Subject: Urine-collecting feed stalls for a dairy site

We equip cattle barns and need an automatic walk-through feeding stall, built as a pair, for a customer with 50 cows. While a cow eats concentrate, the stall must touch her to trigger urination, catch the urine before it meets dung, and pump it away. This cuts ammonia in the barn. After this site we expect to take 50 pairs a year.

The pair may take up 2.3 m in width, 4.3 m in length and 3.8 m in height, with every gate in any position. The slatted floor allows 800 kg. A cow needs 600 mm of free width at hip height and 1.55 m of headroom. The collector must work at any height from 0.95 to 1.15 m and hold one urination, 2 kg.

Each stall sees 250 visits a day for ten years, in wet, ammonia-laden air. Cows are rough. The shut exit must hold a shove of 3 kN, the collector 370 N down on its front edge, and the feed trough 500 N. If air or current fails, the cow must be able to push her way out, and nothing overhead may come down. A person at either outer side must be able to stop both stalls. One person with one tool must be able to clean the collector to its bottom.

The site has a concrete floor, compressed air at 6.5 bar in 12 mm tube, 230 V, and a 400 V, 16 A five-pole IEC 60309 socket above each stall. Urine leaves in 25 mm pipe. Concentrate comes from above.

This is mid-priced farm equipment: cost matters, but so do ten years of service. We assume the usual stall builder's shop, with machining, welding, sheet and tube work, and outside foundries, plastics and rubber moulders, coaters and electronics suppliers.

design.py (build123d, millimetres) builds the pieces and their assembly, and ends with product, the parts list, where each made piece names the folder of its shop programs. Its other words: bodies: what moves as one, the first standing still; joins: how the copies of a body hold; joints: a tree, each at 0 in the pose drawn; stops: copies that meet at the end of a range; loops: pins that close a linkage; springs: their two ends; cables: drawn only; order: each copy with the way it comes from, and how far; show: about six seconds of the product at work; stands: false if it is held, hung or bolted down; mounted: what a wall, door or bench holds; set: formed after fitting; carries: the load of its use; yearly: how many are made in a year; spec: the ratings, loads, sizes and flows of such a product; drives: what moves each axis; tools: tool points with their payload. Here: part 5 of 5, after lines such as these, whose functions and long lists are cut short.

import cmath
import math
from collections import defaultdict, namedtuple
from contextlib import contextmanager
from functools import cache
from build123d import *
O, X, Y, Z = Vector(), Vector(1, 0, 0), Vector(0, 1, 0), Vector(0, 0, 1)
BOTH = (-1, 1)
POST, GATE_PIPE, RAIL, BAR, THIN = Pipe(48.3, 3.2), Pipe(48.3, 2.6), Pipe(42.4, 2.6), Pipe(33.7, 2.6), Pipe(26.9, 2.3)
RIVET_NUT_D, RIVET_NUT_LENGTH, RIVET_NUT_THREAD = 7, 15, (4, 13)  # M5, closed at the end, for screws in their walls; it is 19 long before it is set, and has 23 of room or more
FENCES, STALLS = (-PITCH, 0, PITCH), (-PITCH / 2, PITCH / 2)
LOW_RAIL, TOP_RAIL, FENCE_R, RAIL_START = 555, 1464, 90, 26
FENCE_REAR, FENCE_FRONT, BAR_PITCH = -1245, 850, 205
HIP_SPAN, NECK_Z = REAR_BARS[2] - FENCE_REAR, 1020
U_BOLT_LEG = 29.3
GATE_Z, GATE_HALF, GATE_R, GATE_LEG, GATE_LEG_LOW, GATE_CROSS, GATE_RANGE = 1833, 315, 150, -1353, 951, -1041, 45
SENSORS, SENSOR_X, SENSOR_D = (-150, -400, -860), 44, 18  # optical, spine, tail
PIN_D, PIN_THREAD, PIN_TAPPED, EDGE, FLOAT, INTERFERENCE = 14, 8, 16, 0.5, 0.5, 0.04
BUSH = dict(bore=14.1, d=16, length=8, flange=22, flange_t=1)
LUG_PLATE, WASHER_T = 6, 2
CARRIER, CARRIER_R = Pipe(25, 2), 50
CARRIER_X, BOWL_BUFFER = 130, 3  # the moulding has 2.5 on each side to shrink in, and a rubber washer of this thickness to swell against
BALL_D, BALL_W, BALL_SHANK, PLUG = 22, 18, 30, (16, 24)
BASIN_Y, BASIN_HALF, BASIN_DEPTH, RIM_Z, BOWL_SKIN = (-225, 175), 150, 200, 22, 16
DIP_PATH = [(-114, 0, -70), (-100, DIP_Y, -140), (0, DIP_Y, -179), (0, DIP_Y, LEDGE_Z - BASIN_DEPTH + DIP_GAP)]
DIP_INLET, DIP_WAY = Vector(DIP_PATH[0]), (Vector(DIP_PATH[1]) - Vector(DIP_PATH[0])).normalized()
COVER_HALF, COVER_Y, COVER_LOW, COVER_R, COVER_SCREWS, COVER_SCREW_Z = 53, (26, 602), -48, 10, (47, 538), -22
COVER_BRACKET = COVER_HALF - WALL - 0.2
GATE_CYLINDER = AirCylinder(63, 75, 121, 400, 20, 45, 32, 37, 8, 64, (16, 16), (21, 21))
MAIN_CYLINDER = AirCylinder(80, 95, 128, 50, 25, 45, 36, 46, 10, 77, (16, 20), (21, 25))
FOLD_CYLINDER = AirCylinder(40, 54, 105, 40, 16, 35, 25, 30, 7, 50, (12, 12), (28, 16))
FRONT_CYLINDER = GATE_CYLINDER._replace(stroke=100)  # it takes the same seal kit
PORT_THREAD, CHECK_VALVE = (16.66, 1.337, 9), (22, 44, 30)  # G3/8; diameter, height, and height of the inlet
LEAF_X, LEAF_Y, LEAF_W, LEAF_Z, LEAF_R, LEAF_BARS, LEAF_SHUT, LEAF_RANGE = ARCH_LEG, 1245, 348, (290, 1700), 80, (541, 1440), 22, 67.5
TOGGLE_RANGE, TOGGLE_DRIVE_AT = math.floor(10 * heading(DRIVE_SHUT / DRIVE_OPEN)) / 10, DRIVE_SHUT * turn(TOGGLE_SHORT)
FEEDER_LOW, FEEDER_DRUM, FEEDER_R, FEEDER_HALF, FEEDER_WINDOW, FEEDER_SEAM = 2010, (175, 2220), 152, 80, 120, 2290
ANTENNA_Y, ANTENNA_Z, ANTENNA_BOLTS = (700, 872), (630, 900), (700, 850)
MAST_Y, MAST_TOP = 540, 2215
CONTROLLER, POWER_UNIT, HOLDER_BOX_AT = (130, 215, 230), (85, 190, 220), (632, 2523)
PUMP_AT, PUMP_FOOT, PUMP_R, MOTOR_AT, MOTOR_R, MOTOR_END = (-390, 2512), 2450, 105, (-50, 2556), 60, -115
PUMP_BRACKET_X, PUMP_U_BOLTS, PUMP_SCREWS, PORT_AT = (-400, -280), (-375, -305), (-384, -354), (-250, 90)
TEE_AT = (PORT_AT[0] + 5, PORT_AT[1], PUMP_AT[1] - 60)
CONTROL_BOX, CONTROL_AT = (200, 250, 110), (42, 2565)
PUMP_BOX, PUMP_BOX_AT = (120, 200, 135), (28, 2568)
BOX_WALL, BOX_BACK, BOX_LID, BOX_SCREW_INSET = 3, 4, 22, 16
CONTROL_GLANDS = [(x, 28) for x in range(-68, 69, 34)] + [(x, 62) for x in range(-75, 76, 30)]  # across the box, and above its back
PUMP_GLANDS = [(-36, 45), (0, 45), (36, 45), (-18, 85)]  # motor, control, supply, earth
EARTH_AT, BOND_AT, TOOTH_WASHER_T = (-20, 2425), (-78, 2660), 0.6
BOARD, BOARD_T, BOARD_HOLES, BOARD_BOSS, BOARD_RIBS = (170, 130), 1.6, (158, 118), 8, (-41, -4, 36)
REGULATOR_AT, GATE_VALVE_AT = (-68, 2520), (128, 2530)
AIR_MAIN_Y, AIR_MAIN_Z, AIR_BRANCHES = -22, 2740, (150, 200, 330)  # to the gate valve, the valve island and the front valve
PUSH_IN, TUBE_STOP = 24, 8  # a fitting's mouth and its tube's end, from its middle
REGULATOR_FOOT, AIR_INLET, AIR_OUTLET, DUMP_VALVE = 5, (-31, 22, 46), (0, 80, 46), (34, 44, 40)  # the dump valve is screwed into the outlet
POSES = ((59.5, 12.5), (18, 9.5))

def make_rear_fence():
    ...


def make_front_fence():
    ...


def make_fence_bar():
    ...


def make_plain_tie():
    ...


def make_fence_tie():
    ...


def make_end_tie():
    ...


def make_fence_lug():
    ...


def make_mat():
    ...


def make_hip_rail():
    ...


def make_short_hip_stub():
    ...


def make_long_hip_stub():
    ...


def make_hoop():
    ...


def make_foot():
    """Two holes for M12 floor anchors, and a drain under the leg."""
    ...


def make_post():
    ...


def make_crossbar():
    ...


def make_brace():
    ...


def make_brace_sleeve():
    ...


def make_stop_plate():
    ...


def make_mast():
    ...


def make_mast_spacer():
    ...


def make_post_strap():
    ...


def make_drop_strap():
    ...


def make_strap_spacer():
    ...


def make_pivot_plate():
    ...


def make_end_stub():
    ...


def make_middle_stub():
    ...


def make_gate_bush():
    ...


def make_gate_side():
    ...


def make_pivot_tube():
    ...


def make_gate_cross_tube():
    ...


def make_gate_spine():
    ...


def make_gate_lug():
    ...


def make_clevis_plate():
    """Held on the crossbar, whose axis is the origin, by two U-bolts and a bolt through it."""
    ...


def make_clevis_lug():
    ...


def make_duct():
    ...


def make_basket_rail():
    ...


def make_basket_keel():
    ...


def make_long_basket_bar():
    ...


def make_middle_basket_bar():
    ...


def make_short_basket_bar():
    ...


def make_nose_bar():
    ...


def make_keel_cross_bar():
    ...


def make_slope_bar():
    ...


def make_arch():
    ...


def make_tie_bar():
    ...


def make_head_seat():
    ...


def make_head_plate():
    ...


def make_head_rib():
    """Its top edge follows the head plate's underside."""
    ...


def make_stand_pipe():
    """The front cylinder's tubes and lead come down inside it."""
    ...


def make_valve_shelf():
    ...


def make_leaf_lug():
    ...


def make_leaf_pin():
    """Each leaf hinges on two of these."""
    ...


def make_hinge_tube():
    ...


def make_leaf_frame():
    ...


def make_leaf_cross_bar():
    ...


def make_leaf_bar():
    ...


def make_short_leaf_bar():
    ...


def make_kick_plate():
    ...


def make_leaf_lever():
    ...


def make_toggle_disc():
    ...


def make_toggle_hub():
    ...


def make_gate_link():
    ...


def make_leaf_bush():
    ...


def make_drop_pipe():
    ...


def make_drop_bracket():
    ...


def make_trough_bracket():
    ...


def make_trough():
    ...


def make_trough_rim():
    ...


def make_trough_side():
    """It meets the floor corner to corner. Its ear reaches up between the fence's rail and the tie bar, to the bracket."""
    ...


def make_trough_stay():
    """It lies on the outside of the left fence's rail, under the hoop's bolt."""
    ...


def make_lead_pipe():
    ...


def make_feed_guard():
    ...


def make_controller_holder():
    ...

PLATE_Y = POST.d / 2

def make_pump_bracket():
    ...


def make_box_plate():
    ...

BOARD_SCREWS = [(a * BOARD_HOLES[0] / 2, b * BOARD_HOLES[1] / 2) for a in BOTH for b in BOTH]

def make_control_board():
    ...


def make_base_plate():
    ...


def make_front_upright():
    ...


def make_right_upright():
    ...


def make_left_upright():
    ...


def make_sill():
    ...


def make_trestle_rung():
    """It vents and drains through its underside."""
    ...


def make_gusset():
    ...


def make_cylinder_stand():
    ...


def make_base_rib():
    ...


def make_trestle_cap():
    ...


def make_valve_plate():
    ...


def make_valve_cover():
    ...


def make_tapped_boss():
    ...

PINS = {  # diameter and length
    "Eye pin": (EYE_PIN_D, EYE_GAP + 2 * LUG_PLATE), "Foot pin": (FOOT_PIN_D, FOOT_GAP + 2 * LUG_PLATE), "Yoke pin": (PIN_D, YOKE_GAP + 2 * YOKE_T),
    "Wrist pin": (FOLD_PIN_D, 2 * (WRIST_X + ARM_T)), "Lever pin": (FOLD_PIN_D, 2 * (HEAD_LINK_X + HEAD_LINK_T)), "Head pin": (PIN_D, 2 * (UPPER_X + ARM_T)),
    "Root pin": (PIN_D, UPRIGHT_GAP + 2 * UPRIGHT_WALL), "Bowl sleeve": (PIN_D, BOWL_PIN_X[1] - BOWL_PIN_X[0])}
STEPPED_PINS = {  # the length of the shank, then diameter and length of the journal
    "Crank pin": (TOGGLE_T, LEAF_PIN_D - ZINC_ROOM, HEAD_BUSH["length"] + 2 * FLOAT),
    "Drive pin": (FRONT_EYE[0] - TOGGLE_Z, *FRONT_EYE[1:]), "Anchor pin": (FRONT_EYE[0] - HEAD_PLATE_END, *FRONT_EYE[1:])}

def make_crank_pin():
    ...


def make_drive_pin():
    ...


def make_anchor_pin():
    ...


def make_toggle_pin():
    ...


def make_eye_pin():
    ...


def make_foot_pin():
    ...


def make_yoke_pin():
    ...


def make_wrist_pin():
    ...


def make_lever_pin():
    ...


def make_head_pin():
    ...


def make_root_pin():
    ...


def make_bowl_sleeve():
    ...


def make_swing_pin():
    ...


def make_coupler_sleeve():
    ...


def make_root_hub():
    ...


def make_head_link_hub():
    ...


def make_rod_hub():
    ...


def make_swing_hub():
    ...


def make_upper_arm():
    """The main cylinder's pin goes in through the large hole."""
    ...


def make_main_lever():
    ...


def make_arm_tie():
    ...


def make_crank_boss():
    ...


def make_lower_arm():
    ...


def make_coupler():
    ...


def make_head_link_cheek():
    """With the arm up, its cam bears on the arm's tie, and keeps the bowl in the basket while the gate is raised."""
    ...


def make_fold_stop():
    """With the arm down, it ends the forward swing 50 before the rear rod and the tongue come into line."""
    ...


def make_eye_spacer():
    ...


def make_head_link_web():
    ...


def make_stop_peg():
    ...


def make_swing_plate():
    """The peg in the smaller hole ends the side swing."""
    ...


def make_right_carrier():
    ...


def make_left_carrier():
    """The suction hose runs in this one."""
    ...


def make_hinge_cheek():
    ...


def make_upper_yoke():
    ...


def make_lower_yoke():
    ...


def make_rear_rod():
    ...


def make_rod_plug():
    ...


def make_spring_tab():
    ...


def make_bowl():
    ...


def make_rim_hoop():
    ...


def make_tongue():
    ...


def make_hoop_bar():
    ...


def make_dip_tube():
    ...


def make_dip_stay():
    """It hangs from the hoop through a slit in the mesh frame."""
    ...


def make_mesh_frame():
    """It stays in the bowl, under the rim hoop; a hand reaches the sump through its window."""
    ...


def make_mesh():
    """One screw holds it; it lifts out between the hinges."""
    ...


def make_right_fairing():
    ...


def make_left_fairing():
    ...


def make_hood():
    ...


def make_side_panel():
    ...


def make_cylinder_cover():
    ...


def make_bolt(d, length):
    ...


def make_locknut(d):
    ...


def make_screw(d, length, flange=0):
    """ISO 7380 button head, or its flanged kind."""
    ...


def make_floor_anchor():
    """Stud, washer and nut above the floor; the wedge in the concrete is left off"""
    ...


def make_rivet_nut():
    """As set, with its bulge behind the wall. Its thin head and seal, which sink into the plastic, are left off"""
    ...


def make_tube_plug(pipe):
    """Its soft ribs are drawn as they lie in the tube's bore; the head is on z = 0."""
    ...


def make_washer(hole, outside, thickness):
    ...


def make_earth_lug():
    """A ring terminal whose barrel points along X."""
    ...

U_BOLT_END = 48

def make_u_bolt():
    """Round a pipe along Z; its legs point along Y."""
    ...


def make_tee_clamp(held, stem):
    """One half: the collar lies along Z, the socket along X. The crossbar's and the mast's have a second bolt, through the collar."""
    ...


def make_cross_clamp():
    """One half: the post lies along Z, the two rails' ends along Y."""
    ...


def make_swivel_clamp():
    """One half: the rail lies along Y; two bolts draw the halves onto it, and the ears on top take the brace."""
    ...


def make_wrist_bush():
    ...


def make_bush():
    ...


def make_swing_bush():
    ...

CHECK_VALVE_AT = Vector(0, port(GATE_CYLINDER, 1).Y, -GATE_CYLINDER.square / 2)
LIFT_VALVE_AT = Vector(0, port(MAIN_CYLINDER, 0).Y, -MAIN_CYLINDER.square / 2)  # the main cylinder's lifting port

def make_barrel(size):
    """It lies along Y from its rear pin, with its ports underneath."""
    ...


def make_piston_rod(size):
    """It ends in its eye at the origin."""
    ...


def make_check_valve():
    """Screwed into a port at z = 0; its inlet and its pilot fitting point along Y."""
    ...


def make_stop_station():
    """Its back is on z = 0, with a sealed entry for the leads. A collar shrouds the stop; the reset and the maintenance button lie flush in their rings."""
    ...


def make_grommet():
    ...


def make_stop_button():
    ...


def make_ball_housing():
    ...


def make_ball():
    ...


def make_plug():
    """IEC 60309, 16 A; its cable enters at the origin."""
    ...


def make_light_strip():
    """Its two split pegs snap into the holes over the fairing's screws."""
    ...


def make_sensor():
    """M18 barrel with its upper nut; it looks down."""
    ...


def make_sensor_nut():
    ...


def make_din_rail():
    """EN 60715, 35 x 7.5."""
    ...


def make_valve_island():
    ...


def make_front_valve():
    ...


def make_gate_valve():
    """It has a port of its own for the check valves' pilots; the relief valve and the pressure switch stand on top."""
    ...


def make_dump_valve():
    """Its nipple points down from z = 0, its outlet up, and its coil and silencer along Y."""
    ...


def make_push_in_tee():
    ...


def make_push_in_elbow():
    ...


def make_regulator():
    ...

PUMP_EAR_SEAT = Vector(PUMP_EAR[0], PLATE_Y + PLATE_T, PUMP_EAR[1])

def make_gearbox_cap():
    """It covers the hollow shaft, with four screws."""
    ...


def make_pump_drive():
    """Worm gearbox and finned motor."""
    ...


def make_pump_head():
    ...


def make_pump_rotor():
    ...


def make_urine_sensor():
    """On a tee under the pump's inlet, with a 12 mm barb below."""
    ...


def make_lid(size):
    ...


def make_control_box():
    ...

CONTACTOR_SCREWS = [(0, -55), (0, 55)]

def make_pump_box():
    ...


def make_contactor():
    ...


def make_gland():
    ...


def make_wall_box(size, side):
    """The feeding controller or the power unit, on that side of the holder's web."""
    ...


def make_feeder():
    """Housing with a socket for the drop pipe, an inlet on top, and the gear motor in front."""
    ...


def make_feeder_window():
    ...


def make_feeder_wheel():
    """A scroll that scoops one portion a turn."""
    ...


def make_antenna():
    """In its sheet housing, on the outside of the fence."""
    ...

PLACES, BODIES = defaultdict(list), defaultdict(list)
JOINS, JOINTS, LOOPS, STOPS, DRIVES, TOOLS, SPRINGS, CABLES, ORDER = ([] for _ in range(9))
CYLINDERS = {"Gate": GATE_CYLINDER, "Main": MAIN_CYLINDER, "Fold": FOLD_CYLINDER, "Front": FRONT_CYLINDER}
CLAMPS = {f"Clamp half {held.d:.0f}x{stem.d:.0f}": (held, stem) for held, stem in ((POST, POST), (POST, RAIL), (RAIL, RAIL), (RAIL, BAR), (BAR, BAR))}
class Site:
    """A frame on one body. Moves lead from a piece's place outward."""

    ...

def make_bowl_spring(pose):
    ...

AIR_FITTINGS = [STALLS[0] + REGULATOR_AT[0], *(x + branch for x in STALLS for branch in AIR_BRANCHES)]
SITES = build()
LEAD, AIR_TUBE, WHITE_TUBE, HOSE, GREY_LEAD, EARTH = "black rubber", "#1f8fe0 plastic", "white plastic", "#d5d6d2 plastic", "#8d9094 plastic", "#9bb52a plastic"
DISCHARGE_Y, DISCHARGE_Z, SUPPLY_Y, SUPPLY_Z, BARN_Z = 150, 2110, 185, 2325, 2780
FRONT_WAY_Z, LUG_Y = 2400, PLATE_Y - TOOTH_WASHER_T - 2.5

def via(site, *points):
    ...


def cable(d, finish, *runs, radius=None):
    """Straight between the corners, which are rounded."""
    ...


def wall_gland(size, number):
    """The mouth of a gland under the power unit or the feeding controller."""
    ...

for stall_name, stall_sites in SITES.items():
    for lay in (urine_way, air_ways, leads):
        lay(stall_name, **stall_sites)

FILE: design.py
DUMP_TOP = Vector(AIR_FITTINGS[0], AIR_MAIN_Y, REGULATOR_AT[1] + AIR_OUTLET[1] + DUMP_VALVE[2])
cable(12, AIR_TUBE, via(Site("frame"), DUMP_TOP + Z * 12, (DUMP_TOP.X, AIR_MAIN_Y, AIR_MAIN_Z - TUBE_STOP)))
for left, right in zip(AIR_FITTINGS, AIR_FITTINGS[1:]):
    cable(12, AIR_TUBE, via(Site("frame"), (left + TUBE_STOP, AIR_MAIN_Y, AIR_MAIN_Z), (right - TUBE_STOP, AIR_MAIN_Y, AIR_MAIN_Z)))

# The feeding controller's 24 V pass under the holder, and the dump valve's round the box plate.
FEED_OUT, FEED_IN, DUMP_OUT, DUMP_IN = wall_gland(POWER_UNIT, 4), wall_gland(CONTROLLER, 4), wall_gland(POWER_UNIT, 5), DUMP_TOP - Vector(11, DUMP_VALVE[1] / 2 + 13, 11)
DUMP_Z, DUMP_X = SUPPLY_Z + 15, STALLS[0] - 107
cable(7, GREY_LEAD, via(Site("frame"), FEED_OUT, (FEED_OUT.X, FEED_OUT.Y, 2225), (FEED_IN.X, FEED_IN.Y, 2225), FEED_IN))
cable(5, LEAD, via(Site("frame"), DUMP_OUT, (DUMP_OUT.X, DUMP_OUT.Y, DUMP_Z), (DUMP_OUT.X, 380, DUMP_Z), (DUMP_X, SUPPLY_Y, DUMP_Z), (DUMP_X, 60, 2430), (DUMP_X, 10, DUMP_IN.Z), (DUMP_X, DUMP_IN.Y, DUMP_IN.Z), DUMP_IN), radius=15)

# Air, 230 V and the bonding conductor come down from the barn's roof.
AIR_IN = Vector(STALLS[0] + REGULATOR_AT[0] + AIR_INLET[0], PLATE_Y - AIR_INLET[2], REGULATOR_AT[1] + AIR_INLET[1])
MAINS_IN, BOND = wall_gland(POWER_UNIT, 2), Vector(STALLS[0] + BOND_AT[0], LUG_Y, BOND_AT[1] + 17)
MAINS_Z, MAINS_X = SUPPLY_Z - 45, STALLS[0] - 80
cable(5, EARTH, via(Site("frame"), BOND, (BOND.X, BOND.Y, BARN_Z)))
cable(12, AIR_TUBE, via(Site("frame"), AIR_IN, (AIR_IN.X, AIR_IN.Y, BARN_Z)))
cable(8, GREY_LEAD, via(Site("frame"), MAINS_IN, (MAINS_IN.X, MAINS_IN.Y, MAINS_Z), (MAINS_IN.X, 380, MAINS_Z), (FENCES[0] + 120, SUPPLY_Y, MAINS_Z), (MAINS_X, SUPPLY_Y, MAINS_Z), (MAINS_X, 50, MAINS_Z + 30), (MAINS_X, 50, BARN_Z)))


def copies(name, piece):
    return [place * piece for place in PLACES[name]]


if __name__ == "__main__":
    assembly = Compound(children=[
        *copies("Hoop", make_hoop()),  # Hoop
        *copies("Foot", make_foot()),  # Foot
        *copies("Rear fence", make_rear_fence()),  # Rear fence
        *copies("End tie", make_end_tie()),  # End tie
        *copies("Fence bar", make_fence_bar()),  # Fence bar
        *copies("Fence tie", make_fence_tie()),  # Fence tie
        *copies("Plain tie", make_plain_tie()),  # Plain tie
        *copies("Fence lug", make_fence_lug()),  # Fence lug
        *copies("Front fence", make_front_fence()),  # Front fence
        *copies("Arch", make_arch()),  # Arch
        *copies("Head plate", make_head_plate()),  # Head plate
        *copies("Head rib", make_head_rib()),  # Head rib
        *copies("Head seat", make_head_seat()),  # Head seat
        *copies("Stand pipe", make_stand_pipe()),  # Stand pipe
        *copies("Valve shelf", make_valve_shelf()),  # Valve shelf
        *copies("Leaf lug", make_leaf_lug()),  # Leaf lug
        *copies("Tie bar", make_tie_bar()),  # Tie bar
        *copies("Hinge tube", make_hinge_tube()),  # Hinge tube
        *copies("Leaf cross bar", make_leaf_cross_bar()),  # Leaf cross bar
        *copies("Leaf bar", make_leaf_bar()),  # Leaf bar
        *copies("Short leaf bar", make_short_leaf_bar()),  # Short leaf bar
        *copies("Leaf frame", make_leaf_frame()),  # Leaf frame
        *copies("Kick plate", make_kick_plate()),  # Kick plate
        *copies("Leaf lever", make_leaf_lever()),  # Leaf lever
        *copies("Leaf bush", make_leaf_bush()),  # Leaf bush
        *copies("Leaf pin", make_leaf_pin()),  # Leaf pin
        *copies("Crank pin", make_crank_pin()),  # Crank pin
        *copies("Anchor pin", make_anchor_pin()),  # Anchor pin
        *copies("Toggle pin", make_toggle_pin()),  # Toggle pin
        *copies("Toggle hub", make_toggle_hub()),  # Toggle hub
        *copies("Toggle disc", make_toggle_disc()),  # Toggle disc
        *copies("Drive pin", make_drive_pin()),  # Drive pin
        *copies("Gate link", make_gate_link()),  # Gate link
        *copies("Front cylinder barrel", make_barrel(FRONT_CYLINDER)),  # Front cylinder barrel
        *copies("Front cylinder rod", make_piston_rod(FRONT_CYLINDER)),  # Front cylinder rod
        *copies("Bush", make_bush()),  # Bush
        *copies("Gate valve", make_gate_valve()),  # Gate valve
        *copies("Front valve", make_front_valve()),  # Front valve
        *copies("Drop pipe", make_drop_pipe()),  # Drop pipe
        *copies("Drop bracket", make_drop_bracket()),  # Drop bracket
        *copies("Trough", make_trough()),  # Trough
        *copies("Trough side", make_trough_side()),  # Trough side
        *copies("Trough rim", make_trough_rim()),  # Trough rim
        *copies("Trough bracket", make_trough_bracket()),  # Trough bracket
        *copies("Trough stay", make_trough_stay()),  # Trough stay
        *copies("Lead pipe", make_lead_pipe()),  # Lead pipe
        *copies("Stop plate", make_stop_plate()),  # Stop plate
        *copies("Grommet", make_grommet()),  # Grommet
        *copies("Stop station", make_stop_station()),  # Stop station
        *copies("Emergency stop", make_stop_button()),  # Emergency stop
        *copies("Feed guard", make_feed_guard()),  # Feed guard
        *copies("Hip rail", make_hip_rail()),  # Hip rail
        *copies("Short hip stub", make_short_hip_stub()),  # Short hip stub
        *copies("Long hip stub", make_long_hip_stub()),  # Long hip stub
        *copies("Post", make_post()),  # Post
        *copies("Crossbar", make_crossbar()),  # Crossbar
        *copies("Pivot plate", make_pivot_plate()),  # Pivot plate
        *copies("Middle stub", make_middle_stub()),  # Middle stub
        *copies("Pivot tube", make_pivot_tube()),  # Pivot tube
        *copies("Gate spine", make_gate_spine()),  # Gate spine
        *copies("Gate cross tube", make_gate_cross_tube()),  # Gate cross tube
        *copies("Gate side", make_gate_side()),  # Gate side
        *copies("Gate lug", make_gate_lug()),  # Gate lug
        *copies("Gate bush", make_gate_bush()),  # Gate bush
        *copies("Duct", make_duct()),  # Duct
        *copies("Optical sensor", make_sensor()),  # Optical sensor
        *copies("Sensor nut", make_sensor_nut()),  # Sensor nut
        *copies("Ultrasonic sensor", make_sensor()),  # Ultrasonic sensor
        *copies("End stub", make_end_stub()),  # End stub
        *copies("Post strap", make_post_strap()),  # Post strap
        *copies("Drop strap", make_drop_strap()),  # Drop strap
        *copies("Strap spacer", make_strap_spacer()),  # Strap spacer
        *copies("Brace", make_brace()),  # Brace
        *copies("Brace sleeve", make_brace_sleeve()),  # Brace sleeve
        *copies("Mat", make_mat()),  # Mat
        *copies("Clevis plate", make_clevis_plate()),  # Clevis plate
        *copies("Clevis lug", make_clevis_lug()),  # Clevis lug
        *copies("Gate cylinder barrel", make_barrel(GATE_CYLINDER)),  # Gate cylinder barrel
        *copies("Gate cylinder rod", make_piston_rod(GATE_CYLINDER)),  # Gate cylinder rod
        *copies("Check valve", make_check_valve()),  # Check valve
        *copies("Cylinder cover", make_cylinder_cover()),  # Cylinder cover
        *copies("Eye pin", make_eye_pin()),  # Eye pin
        *copies("Pump bracket", make_pump_bracket()),  # Pump bracket
        *copies("Pump drive", make_pump_drive()),  # Pump drive
        *copies("Pump rotor", make_pump_rotor()),  # Pump rotor
        *copies("Pump head", make_pump_head()),  # Pump head
        *copies("Gearbox cap", make_gearbox_cap()),  # Gearbox cap
        *copies("Urine sensor", make_urine_sensor()),  # Urine sensor
        *copies("Box plate", make_box_plate()),  # Box plate
        *copies("Control box", make_control_box()),  # Control box
        *copies("Control board", make_control_board()),  # Control board
        *copies("Control box lid", make_lid(CONTROL_BOX)),  # Control box lid
        *copies("Pump box", make_pump_box()),  # Pump box
        *copies("Contactor", make_contactor()),  # Contactor
        *copies("Pump box lid", make_lid(PUMP_BOX)),  # Pump box lid
        *copies("Earth lug", make_earth_lug()),  # Earth lug
        *copies("Regulator", make_regulator()),  # Regulator
        *copies("Dump valve", make_dump_valve()),  # Dump valve
        *copies("Push-in tee", make_push_in_tee()),  # Push-in tee
        *copies("Push-in elbow", make_push_in_elbow()),  # Push-in elbow
        *copies("Pump plug", make_plug()),  # Pump plug
        *copies("Base plate", make_base_plate()),  # Base plate
        *copies("Sill", make_sill()),  # Sill
        *copies("Cylinder stand", make_cylinder_stand()),  # Cylinder stand
        *copies("Left upright", make_left_upright()),  # Left upright
        *copies("Gusset", make_gusset()),  # Gusset
        *copies("Tapped boss", make_tapped_boss()),  # Tapped boss
        *copies("Front upright", make_front_upright()),  # Front upright
        *copies("Trestle rung", make_trestle_rung()),  # Trestle rung
        *copies("Right upright", make_right_upright()),  # Right upright
        *copies("Base rib", make_base_rib()),  # Base rib
        *copies("Valve plate", make_valve_plate()),  # Valve plate
        *copies("DIN rail", make_din_rail()),  # DIN rail
        *copies("Valve island", make_valve_island()),  # Valve island
        *copies("Valve cover", make_valve_cover()),  # Valve cover
        *copies("Main cylinder barrel", make_barrel(MAIN_CYLINDER)),  # Main cylinder barrel
        *copies("Main cylinder rod", make_piston_rod(MAIN_CYLINDER)),  # Main cylinder rod
        *copies("Root hub", make_root_hub()),  # Root hub
        *copies("Lower arm", make_lower_arm()),  # Lower arm
        *copies("Root pin", make_root_pin()),  # Root pin
        *copies("Foot pin", make_foot_pin()),  # Foot pin
        *copies("Main lever", make_main_lever()),  # Main lever
        *copies("Upper arm", make_upper_arm()),  # Upper arm
        *copies("Arm tie", make_arm_tie()),  # Arm tie
        *copies("Crank boss", make_crank_boss()),  # Crank boss
        *copies("Head link web", make_head_link_web()),  # Head link web
        *copies("Head link cheek", make_head_link_cheek()),  # Head link cheek
        *copies("Head link hub", make_head_link_hub()),  # Head link hub
        *copies("Stop peg", make_stop_peg()),  # Stop peg
        *copies("Fold stop", make_fold_stop()),  # Fold stop
        *copies("Eye spacer", make_eye_spacer()),  # Eye spacer
        *copies("Swing pin", make_swing_pin()),  # Swing pin
        *copies("Head pin", make_head_pin()),  # Head pin
        *copies("Coupler", make_coupler()),  # Coupler
        *copies("Coupler sleeve", make_coupler_sleeve()),  # Coupler sleeve
        *copies("Fold cylinder barrel", make_barrel(FOLD_CYLINDER)),  # Fold cylinder barrel
        *copies("Fold cylinder rod", make_piston_rod(FOLD_CYLINDER)),  # Fold cylinder rod
        *copies("Lever pin", make_lever_pin()),  # Lever pin
        *copies("Swing hub", make_swing_hub()),  # Swing hub
        *copies("Swing plate", make_swing_plate()),  # Swing plate
        *copies("Left carrier", make_left_carrier()),  # Left carrier
        *copies("Hinge cheek", make_hinge_cheek()),  # Hinge cheek
        *copies("Right carrier", make_right_carrier()),  # Right carrier
        *copies("Swing bush", make_swing_bush()),  # Swing bush
        *copies("Bowl", make_bowl()),  # Bowl
        *copies("Mesh", make_mesh()),  # Mesh
        *copies("Mesh frame", make_mesh_frame()),  # Mesh frame
        *copies("Rim hoop", make_rim_hoop()),  # Rim hoop
        *copies("Tongue", make_tongue()),  # Tongue
        *copies("Hoop bar", make_hoop_bar()),  # Hoop bar
        *copies("Dip stay", make_dip_stay()),  # Dip stay
        *copies("Dip tube", make_dip_tube()),  # Dip tube
        *copies("Bowl sleeve", make_bowl_sleeve()),  # Bowl sleeve
        *copies("Rear rod", make_rear_rod()),  # Rear rod
        *copies("Rod hub", make_rod_hub()),  # Rod hub
        *copies("Rod plug", make_rod_plug()),  # Rod plug
        *copies("Spring tab", make_spring_tab()),  # Spring tab
        *copies("Ball joint housing", make_ball_housing()),  # Ball joint housing
        *copies("Ball joint ball", make_ball()),  # Ball joint ball
        *copies("Yoke pin", make_yoke_pin()),  # Yoke pin
        *copies("Lower yoke", make_lower_yoke()),  # Lower yoke
        *copies("Upper yoke", make_upper_yoke()),  # Upper yoke
        *copies("Wrist pin", make_wrist_pin()),  # Wrist pin
        *copies("Wrist bush", make_wrist_bush()),  # Wrist bush
        *copies("Trestle cap", make_trestle_cap()),  # Trestle cap
        *copies("Left bowl spring", make_bowl_spring(POSES[0])),  # Left bowl spring
        *copies("Hood", make_hood()),  # Hood
        *copies("Side panel", make_side_panel()),  # Side panel
        *copies("Left fairing", make_left_fairing()),  # Left fairing
        *copies("Light strip", make_light_strip()),  # Light strip
        *copies("Right fairing", make_right_fairing()),  # Right fairing
        *copies("Basket keel", make_basket_keel()),  # Basket keel
        *copies("Slope bar", make_slope_bar()),  # Slope bar
        *copies("Keel cross bar", make_keel_cross_bar()),  # Keel cross bar
        *copies("Nose bar", make_nose_bar()),  # Nose bar
        *copies("Long basket bar", make_long_basket_bar()),  # Long basket bar
        *copies("Middle basket bar", make_middle_basket_bar()),  # Middle basket bar
        *copies("Short basket bar", make_short_basket_bar()),  # Short basket bar
        *copies("Basket rail", make_basket_rail()),  # Basket rail
        *copies("Feeder", make_feeder()),  # Feeder
        *copies("Feeder wheel", make_feeder_wheel()),  # Feeder wheel
        *copies("Feeder cover", make_feeder_window()),  # Feeder cover
        *copies("Antenna", make_antenna()),  # Antenna
        *copies("Right bowl spring", make_bowl_spring(POSES[1])),  # Right bowl spring
        *copies("Feeder window", make_feeder_window()),  # Feeder window
        *copies("Mast", make_mast()),  # Mast
        *copies("Controller holder", make_controller_holder()),  # Controller holder
        *copies("Mast spacer", make_mast_spacer()),  # Mast spacer
        *copies("Feeding controller", make_wall_box(CONTROLLER, -1)),  # Feeding controller
        *copies("Power unit", make_wall_box(POWER_UNIT, 1)),  # Power unit
        *copies("Bolt M8x25", make_bolt(8, 25)),  # Bolt M8x25
        *copies("Bolt M8x60", make_bolt(8, 60)),  # Bolt M8x60
        *copies("Bolt M8x65", make_bolt(8, 65)),  # Bolt M8x65
        *copies("Bolt M10x25", make_bolt(10, 25)),  # Bolt M10x25
        *copies("Bolt M10x35", make_bolt(10, 35)),  # Bolt M10x35
        *copies("Bolt M10x55", make_bolt(10, 55)),  # Bolt M10x55
        *copies("Bolt M10x60", make_bolt(10, 60)),  # Bolt M10x60
        *copies("Bolt M10x65", make_bolt(10, 65)),  # Bolt M10x65
        *copies("Bolt M10x70", make_bolt(10, 70)),  # Bolt M10x70
        *copies("Bolt M10x90", make_bolt(10, 90)),  # Bolt M10x90
        *copies("Bolt M10x110", make_bolt(10, 110)),  # Bolt M10x110
        *copies("Bolt M10x120", make_bolt(10, 120)),  # Bolt M10x120
        *copies("Bolt M10x160", make_bolt(10, 160)),  # Bolt M10x160
        *copies("Bolt M10x170", make_bolt(10, 170)),  # Bolt M10x170
        *copies("Bolt M12x70", make_bolt(12, 70)),  # Bolt M12x70
        *copies("Bolt M12x140", make_bolt(12, 140)),  # Bolt M12x140
        *copies("Clamp half 34x34", make_tee_clamp(BAR, BAR)),  # Clamp half 34x34
        *copies("Clamp half 42x34", make_tee_clamp(RAIL, BAR)),  # Clamp half 42x34
        *copies("Clamp half 42x42", make_tee_clamp(RAIL, RAIL)),  # Clamp half 42x42
        *copies("Clamp half 48x42", make_tee_clamp(POST, RAIL)),  # Clamp half 48x42
        *copies("Clamp half 48x48", make_tee_clamp(POST, POST)),  # Clamp half 48x48
        *copies("Cross clamp half", make_cross_clamp()),  # Cross clamp half
        *copies("Swivel clamp half", make_swivel_clamp()),  # Swivel clamp half
        *copies("Flange screw M6x12", make_screw(6, 12, flange=13.6)),  # Flange screw M6x12
        *copies("Flange screw M8x12", make_screw(8, 12, flange=17)),  # Flange screw M8x12
        *copies("Flange screw M8x25", make_screw(8, 25, flange=17)),  # Flange screw M8x25
        *copies("Floor anchor", make_floor_anchor()),  # Floor anchor
        *copies("Gland M16", make_gland()),  # Gland M16
        *copies("Locknut M8", make_locknut(8)),  # Locknut M8
        *copies("Locknut M10", make_locknut(10)),  # Locknut M10
        *copies("Locknut M12", make_locknut(12)),  # Locknut M12
        *copies("Nylon washer M5", make_washer(5.3, 10, 1)),  # Nylon washer M5
        *copies("Rivet nut M5", make_rivet_nut()),  # Rivet nut M5
        *copies("Rubber washer", make_washer(PIN_D, BUSH["flange"], BOWL_BUFFER)),  # Rubber washer

        *copies("Screw M3x6", make_screw(3, 6)),  # Screw M3x6
        *copies("Screw M5x8", make_screw(5, 8)),  # Screw M5x8
        *copies("Screw M5x10", make_screw(5, 10)),  # Screw M5x10
        *copies("Screw M5x12", make_screw(5, 12)),  # Screw M5x12
        *copies("Screw M5x30", make_screw(5, 30)),  # Screw M5x30
        *copies("Screw M6x12", make_screw(6, 12)),  # Screw M6x12
        *copies("Screw M6x16", make_screw(6, 16)),  # Screw M6x16
        *copies("Screw M8x16", make_screw(8, 16)),  # Screw M8x16
        *copies("Screw M10x70", make_screw(10, 70)),  # Screw M10x70
        *copies("Stainless locknut M10", make_locknut(10)),  # Stainless locknut M10
        *copies("Tooth washer M5", make_washer(5.3, 10, TOOTH_WASHER_T)),  # Tooth washer M5
        *copies("Tube plug 25", make_tube_plug(CARRIER)),  # Tube plug 25
        *copies("Tube plug 34", make_tube_plug(BAR)),  # Tube plug 34
        *copies("Tube plug 48", make_tube_plug(POST)),  # Tube plug 48
        *copies("U-bolt", make_u_bolt()),  # U-bolt
        *copies("Washer M10", make_washer(10.5, 20, 2)),  # Washer M10
        *copies("Wide washer M8", make_washer(8.4, 24, WASHER_T)),  # Wide washer M8
        *copies("Wide washer M12", make_washer(13, 37, 3)),  # Wide washer M12
    ])

GALVANISED_PIECES = (
    "Hoop", "Arch", "Foot", "Rear fence", "Front fence", "Fence bar", "End tie", "Fence tie", "Plain tie", "Fence lug", "Hip rail", "Short hip stub", "Long hip stub",
    "Post", "Crossbar", "Brace", "Brace sleeve", "Post strap", "Mast", "Pivot plate", "End stub", "Middle stub", "Pivot tube", "Gate spine", "Gate cross tube",
    "Gate lug", "Clevis plate", "Clevis lug", "Duct", "Basket keel", "Basket rail", "Slope bar", "Keel cross bar", "Nose bar", "Long basket bar", "Middle basket bar", "Short basket bar",
    "Head plate", "Tie bar", "Leaf lug", "Hinge tube", "Leaf frame", "Leaf cross bar", "Leaf bar", "Short leaf bar", "Kick plate", "Leaf lever", "Pump bracket", "Box plate",
    "Head rib", "Head seat", "Stand pipe", "Valve shelf", "Stop plate", "Leaf pin", "Toggle hub", "Toggle disc", *STEPPED_PINS, "Drop strap", "Strap spacer")
STAINLESS_PIECES = (
    "Base plate", "Sill", "Front upright", "Left upright", "Right upright", "Trestle rung", "Gusset", "Cylinder stand", "Base rib", "Tapped boss", "Valve plate", "Valve cover", "Trestle cap",
    "Root hub", "Upper arm", "Main lever", "Arm tie", "Crank boss", "Lower arm", "Coupler", "Coupler sleeve", "Head link web", "Head link cheek", "Head link hub", "Stop peg",
    "Swing hub", "Swing plate", "Left carrier", "Right carrier", "Hinge cheek", "Upper yoke", "Lower yoke", "Rod hub", "Rear rod", "Rod plug", "Spring tab", "Rim hoop",
    "Tongue", "Hoop bar", "Dip stay", "Dip tube", "Side panel", "Drop pipe", "Drop bracket", "Trough", "Trough side", "Trough rim", "Trough bracket", "Trough stay", "Lead pipe",
    "Gate link", "Fold stop", "Eye spacer", "Mast spacer", *PINS)
MOULDED_PIECES = ("Bowl", "Hood", "Left fairing", "Right fairing", "Cylinder cover", "Feed guard", "Controller holder")
GREEN, GREY = "#0f857c plastic", "#c9ccce plastic"
STAINLESS_FIXINGS = ("Screw", "Stainless", "Bolt M8x25", "Bolt M10x35", "Locknut M8")  # all that sit in stainless steel, or in the bowl
STANDARDS = {"Bolt": "ISO4017", "Locknut": "ISO7040", "Stainless locknut": "ISO7040", "Screw": "ISO7380", "Washer": "ISO7089", "Nylon washer": "NYLON", "Gland": "GLAND"}


def made(names, material, finish):
    return {name: {"folder": name.lower().replace(" ", "_"), "material": material, "finish": finish} for name in names}


def bought(name, material, finish, grams, *threads):
    return {"bought": name, "material": material, "finish": finish, "grams": grams} | ({"threads": list(threads)} if threads else {})


def thread(male, d, pitch, start, way, length):
    return {"male": male, "d": d, "pitch": pitch, "from": list(Vector(start)), "to": list(Vector(start) + way * length)}


def cylinder_parts(kind, barrel_grams, rod_grams, extras, *threads):
    size = CYLINDERS[kind]
    name = f"pneumatic cylinder ISO 15552 {size.bore} x {size.stroke}, 10 bar, with PTFE-lined swivel rear eye and ISO 8139 rod end{extras}"
    return {f"{kind} cylinder barrel": bought(name, "aluminium 6063-T6", "aluminium", barrel_grams, *threads), f"{kind} cylinder rod": bought(name, "stainless steel 304", "chrome", rod_grams)}


def gland_threads(size, glands):
    return [thread(False, 16, 1.5, (x, -size[1] / 2, z), Y, BOX_WALL) for x, z in glands]


A2, ZINC = ("stainless steel 304", "stainless steel"), ("mild steel S235", "zinc steel")
PUMP = "peristaltic hose pump with worm gearbox 1:35 and motor 400 V 180 W with thermal cut-out"
FEEDER = "concentrate dispenser with gear motor 24 V 20 W"
STATION = "control station IP66 24 V: shrouded latching emergency stop with two NC contacts, reset button and maintenance button"
CONTROL_BOX_NAME, PUMP_BOX_NAME = "enclosure IP66 250 x 200 x 110 with quarter-turn lid", "enclosure IP66 200 x 120 x 135 with quarter-turn lid"

def at_height(name, drop, lean):
    """The joint values that set a stall's upper arm and carrier to these angles."""
    drawn_drop, drawn_lean = POSES[name == "right"]
    return {f"{name} lift": drawn_drop - drop, f"{name} swing and fold": lean - drawn_lean - (drawn_drop - drop)}


def way_out(name, share):
    return {f"{name} gate": GATE_RANGE * share, f"{name} front gate": TOGGLE_RANGE * share}


SHOW = [
    {"move": at_height("right", 48, 7) | {"right feeder": 360, "left pump": 360}, "seconds": 1.2},
    {"move": at_height("right", 36, 5) | at_height("left", 30, 14) | {"right side swing": 3, "left pump": 720}, "seconds": 0.9},
    {"move": at_height("right", 48, 7) | at_height("left", 11, 15.5) | {"right side swing": -3}, "seconds": 0.9},
    {"move": at_height("right", 36, 5) | way_out("left", 1) | {"right side swing": 0, "right pump": 360}, "seconds": 2},
    {"move": at_height("right", *POSES[1]) | way_out("left", 0) | {"right pump": 720}, "seconds": 2},
]

product = {
    "name": "Cow toilet, double stall",
    "yearly": 50,
    "pieces": {
        **made(GALVANISED_PIECES, "mild steel S235", "zinc steel"),
        **made(("Gate side",), "structural steel S355", "zinc steel"),  # a cow backs against its leg
        **made(("Toggle pin",), "structural steel S355", "zinc steel"),  # it takes the front cylinder's full thrust when the gate is blocked
        **made(("Swing pin",), "duplex stainless steel 1.4462", "stainless steel"),  # 370 N on the bowl would make 304 yield
        **made(STAINLESS_PIECES, *A2),
        **made(MOULDED_PIECES, "HDPE", GREEN),
        **made(("Gate bush", "Leaf bush"), "acetal (POM)", "white plastic"),
        **made(("Left bowl spring", "Right bowl spring"), *A2),
        **made(("Mat",), "rubber", "black rubber"),
        **made(("Mesh", "Mesh frame"), "PP", GREY),
        **made(("Control board",), "FR4", "green plastic"),
        **{name: {"bought": f"{STANDARDS[kind]} {size}"} | ({"finish": "stainless steel"} if name.startswith(STAINLESS_FIXINGS) else {}) for name in PLACES for kind, _, size in [name.rpartition(" ")] if kind in STANDARDS},
        **{f"Flange screw M{d}x{n}": bought(f"flanged button head screw ISO 7380-2 M{d}x{n}", *A2, grams, thread(True, d, pitch, O, -Z, n)) for d, pitch, n, grams in ((6, 1, 12, 4), (8, 1.25, 12, 9), (8, 1.25, 25, 13))},
        **{name: bought(f"pressed tee clamp half for pipes {held.d} and {stem.d}", *ZINC, round(4.5 * (held.d + stem.d) - 190)) for name, (held, stem) in CLAMPS.items()},
        "Cross clamp half": bought("pressed cross clamp half for pipes 48.3 and 42.4", *ZINC, 380),
        "Swivel clamp half": bought("pressed swivel clamp half for pipes 42.4 and 42.4", *ZINC, 290),
        "U-bolt": bought("U-bolt M10 for pipe 48.3", *ZINC, 115, *(thread(True, 10, 1.5, (side * U_BOLT_LEG, U_BOLT_END, 0), -Y, 30) for side in BOTH)),
        "Floor anchor": bought("wedge anchor M12 with nut and washer", *A2, 45),
        "Rivet nut M5": bought("knurled closed-end rivet nut M5 x 19 with thin sealed head", *A2, 3, thread(False, 5, 0.8, Z * -RIVET_NUT_THREAD[0], -Z, RIVET_NUT_THREAD[1] - RIVET_NUT_THREAD[0])) | {"set": True},
        **{f"Tube plug {pipe.d:.0f}": bought(f"ribbed plug for pipe {pipe.d} x {pipe.wall}", "HDPE", "#9a9ea2 plastic", grams) for pipe, grams in ((CARRIER, 3), (BAR, 6), (POST, 11))},
        "Earth lug": bought("ring terminal M5 for the earth wire", "copper", "nickel", 2),
        "Rubber washer": bought("EPDM washer 14 x 22 x 3", "rubber EPDM", "black rubber", 1),
        "Tooth washer M5": bought("serrated lock washer DIN 6798 A M5", *A2, 0.3),
        "Wide washer M8": bought("washer ISO 7093 M8", *A2, 6),
        "Wide washer M12": bought("washer ISO 7093 M12", *ZINC, 22),
        "Bush": bought("flanged plastic plain bearing 14 x 16 x 8", "acetal (POM)", "#e8761c plastic", 1),
        "Wrist bush": bought("flanged plastic plain bearing 12 x 14 x 12", "acetal (POM)", "#e8761c plastic", 1),
        "Swing bush": bought("flanged plastic plain bearing 20 x 23 x 11.5", "acetal (POM)", "#2458b8 plastic", 2),
        **cylinder_parts("Gate", 3300, 1700, ", cover brackets and two reed switches", thread(False, *PORT_THREAD[:2], CHECK_VALVE_AT, Z, PORT_THREAD[2] + 3),
                         *(thread(False, 6, 1, (side * COVER_BRACKET, y, COVER_SCREW_Z), X * -side, 15) for side in BOTH for y in COVER_SCREWS)),
        **cylinder_parts("Main", 2700, 1300, " and position transducer 24 V", thread(False, *PORT_THREAD[:2], LIFT_VALVE_AT, Z, PORT_THREAD[2] + 3)),
        **cylinder_parts("Fold", 780, 350, ""),
        **cylinder_parts("Front", 2100, 950, " and two reed switches"),
        "Check valve": bought("pilot-operated check valve G3/8 with manual release", "brass C360", "nickel", 110, thread(True, *PORT_THREAD[:2], O, -Z, PORT_THREAD[2])),
        "Ball joint housing": bought("rod end ball joint M10", *A2, 50, thread(True, 10, 1.5, Y * BALL_SHANK, Y, 20)),
        "Ball joint ball": bought("rod end ball joint M10", *A2, 30),
        "DIN rail": bought("DIN rail 35 x 7.5, 176 long", *ZINC, 60),
        "Valve island": bought("valve island 24 V 6 W: 5/3 valve with closed centre, double 3/2 valve (one half normally open, one with a 3 bar reducer), 3/2 valve normally closed for a check valve's pilot, flow restrictors", "aluminium 6061-T6", "dark grey plastic", 900),
        "Gate valve": bought("valve block 24 V 6 W: three 3/2 valves, normally closed, one with a 4 bar reducer, one with pressure switch, restrictor and relief valve in its exhaust", "aluminium 6061-T6", "aluminium", 520),
        "Front valve": bought("double 3/2 solenoid valve, normally closed, 24 V 2 W, with exhaust restrictors and manual override", "aluminium 6061-T6", "aluminium", 220),
        "Stop station": bought(STATION, "PC", GREY, 260),
        "Emergency stop": bought(STATION, "PC", "#c0281e plastic", 40),
        "Regulator": bought("filter regulator 20 um with water trap, gauge and slide shut-off valve", "zinc", "dark grey plastic", 450, thread(False, *PORT_THREAD[:2], AIR_OUTLET, -Y, PORT_THREAD[2] + 3)),
        "Dump valve": bought("soft-start and dump valve G3/8, 3/2 normally closed, 24 V 2 W, with silencer", "aluminium 6061-T6", "dark grey plastic", 260, thread(True, *PORT_THREAD[:2], O, -Z, PORT_THREAD[2])),
        "Grommet": bought("ribbed push-in grommet 14 for a hole of 18", "rubber EPDM", "black rubber", 2),
        "Push-in tee": bought("push-in tee for tube 12, branch 8", "acetal (POM)", "black plastic", 22),
        "Push-in elbow": bought("push-in elbow for tube 12", "acetal (POM)", "black plastic", 18),
        "Ultrasonic sensor": bought("ultrasonic distance sensor M18, 24 V, angled M8 plug", "brass C360", "nickel", 45, thread(True, SENSOR_D, 1, O, -Z, 26)),
        "Optical sensor": bought("diffuse optical sensor M18, 24 V, angled M8 plug", "brass C360", "nickel", 45, thread(True, SENSOR_D, 1, O, -Z, 26)),
        "Sensor nut": bought("sensor nut M18x1", "brass C360", "nickel", 8, thread(False, SENSOR_D, 1, O, Z, 4)),
        "Light strip": bought("sealed LED strip 24 V 3 W", "PC", "#e6eef2 plastic", 50),
        "Pump drive": bought(PUMP, "aluminium A380", "#0f857c paint", 7000, *(thread(False, 8, 1.25, (x, MOTOR_AT[0], PUMP_FOOT), Z, 16) for x in PUMP_SCREWS)),
        "Pump head": bought(PUMP, "aluminium A380", "#0f857c paint", 4500, thread(False, 20, 1.5, Vector(TEE_AT) + Z * 15, -Z, 16), thread(False, 8, 1.25, PUMP_EAR_SEAT, Y, 14)),
        "Gearbox cap": bought(PUMP, "PA6", "black plastic", 50),
        "Pump rotor": bought(PUMP, "cast iron", "steel", 1800),
        "Urine sensor": bought("urine sensor 5 V on a tee with 12 mm barb", "PP", "black plastic", 200, thread(True, 20, 1.5, Z * 15, -Z, 16)),
        "Control box": bought(CONTROL_BOX_NAME, "PC", GREY, 560, *gland_threads(CONTROL_BOX, CONTROL_GLANDS), *(thread(False, 3, 0.5, (x, y, BOX_BACK), Z, BOARD_BOSS) for x, y in BOARD_SCREWS)),
        "Control box lid": bought(CONTROL_BOX_NAME, "PC", GREY, 260),
        "Pump box": bought(PUMP_BOX_NAME, "PC", GREY, 380, *gland_threads(PUMP_BOX, PUMP_GLANDS), *(thread(False, 5, 0.8, (x, y, BOX_BACK), Z, BOARD_BOSS) for x, y in CONTACTOR_SCREWS)),
        "Pump box lid": bought(PUMP_BOX_NAME, "PC", GREY, 130),
        "Contactor": bought("motor contactor 400 V 9 A with overload relay, coil 24 V 3 W", "PA6-GF30", "dark grey plastic", 350),
        "Feeding controller": bought("feeding controller 24 V 10 W with RFID reader and Ethernet", "PC", "#3b3d45 plastic", 1800),
        "Power unit": bought("power unit 230 V to 24 V 10 A with emergency stop relay and four fused outlets", "PC", GREY, 2200),
        "Antenna": bought("low-frequency RFID antenna in its housing", *ZINC, 1500, *(thread(False, 8, 1.25, (-RAIL.d / 2, FENCE_FRONT, z), -X, 20) for z in ANTENNA_BOLTS)),
        "Feeder": bought(FEEDER, "HDPE", GREEN, 4200, thread(False, 6, 1, (0, 12 - FEEDER_HALF, FEEDER_LOW + 20), Y, 10)),
        "Feeder wheel": bought(FEEDER, "PP", "white plastic", 700),
        "Feeder cover": bought(FEEDER, "HDPE", GREEN, 250),
        "Pump plug": bought("plug IEC 60309 400 V 16 A, five poles", "PA6", GREY, 180),
        "Feeder window": bought(FEEDER, "PC", "clear", 300),
    },
    "bodies": dict(BODIES),
    "joins": JOINS,
    "joints": JOINTS,
    "loops": LOOPS,
    "stops": STOPS,
    "drives": DRIVES,
    "tools": TOOLS,
    "springs": SPRINGS,
    # Supplies: air at 6.5 bar from the regulator, through the dump valve; 400 V, 0.7 A to each pump from its plug; 24 V, 10 A from the power unit, whose outlets
    # feed the two control boards (2 A each), the feeding controller (2.1 A with its motors) and the dump valve (0.1 A). The barn's circuits have 30 mA RCDs.
    # The control board of each stall makes 5 V, 1 A for itself and the urine sensor, and switches 24 V, 0.25 A at each output.
    # Gate cylinders: gate valve, with its pressure switch and their reed switches on its lead. Front cylinder: front valve, with its reed switches on its lead.
    # Main and fold cylinder, position transducer and light strips: valve island, on the trunk cable in the conduit.
    # Optical, spine, tail and urine sensor: one lead each to the board. Pump motor: contactor, whose coil and thermal cut-out are on the pump lead.
    # Feeder motors and antennas: feeding controller, which is on Ethernet with both boards.
    # Earth: a fixed conductor bonds the frame at the left box plate. Each pump's cord earths its motor, and its box plate on a screw of its own.
    # Either emergency stop, on a lead of its own, drops the power unit's relay until a reset button is pressed. The relay cuts all four outlets, and so all valves,
    # both contactors and the feeders. The dump valve then lets the air out: the fold cylinders go limp, the cows can push the front gates open, and the air that is
    # locked in the gate and main cylinders holds their loads. The air comes back slowly. The slide valve on the regulator shuts it off by hand.
    # The maintenance button on a stall's station is an input of its board, which then shuts the gate and unfolds the bowl.
    # Rear gate: one valve raises it on 6.5 bar. The second puts 6.5 bar on the check valves' pilots, and the gate sinks by its weight alone, with its caps vented.
    # Its rod sides then hold 2.8 to 3.7 bar, and the relief valve never lets them fall under 2.3, so that it cannot drop, and bears on an obstacle with 300 N at most.
    # At 2.5 bar the pressure switch reports the obstacle, and the board raises the gate. The third valve holds it down with 4 bar, only while a reed switch reports it shut.
    # Without air or current, or with a tube off, the check valves keep it where it is.
    "cables": CABLES,
    "order": ORDER,
    "show": SHOW,
    "carries": [{"on": ["Trough-1"], "newtons": 500}],  # a cow leans her head in it
    "stands": False,
    # The floor holds the feet and anchors; the pump plugs hang in the barn's sockets, which are left off
    "mounted": [copy for copy in BODIES["frame"] if copy.startswith(("Foot-", "Floor anchor-", "Pump plug-"))],
    "spec": {
        "grams": 600000,
        "size": [2050, 3400, None],
        "loads": [
            # A cow shoves the shut front gate with 3 kN, and rubs her head on the mast; the lift cylinder pulls the bowl's nose up under her.
            *({"on": f"Leaf frame-{k}", "newtons": 1500, "way": [0, 1, 0], "at": Site("frame", place).point((LEAF_W, 0, NECK_Z))} for k, place in enumerate(PLACES["Leaf frame"][:2], 1)),
            {"on": "Mast-1", "newtons": 500, "way": [-1, 0, 0], "at": [FENCES[0], MAST_Y, TOP_RAIL + 250]},
            {"on": "Bowl-1", "newtons": 370, "way": [0, 0, -1], "at": SITES["left"]["bowl"].point((0, BASIN_Y[1] + BOWL_SKIN / 2, RIM_Z))}],
        "flows": [{"of": "water", "in": SITES["left"]["bowl"].point(Vector(DIP_PATH[-1]) + Z * 2), "out": SITES["left"]["bowl"].point(DIP_INLET + DIP_WAY * 2), "bore": 8}]},
}
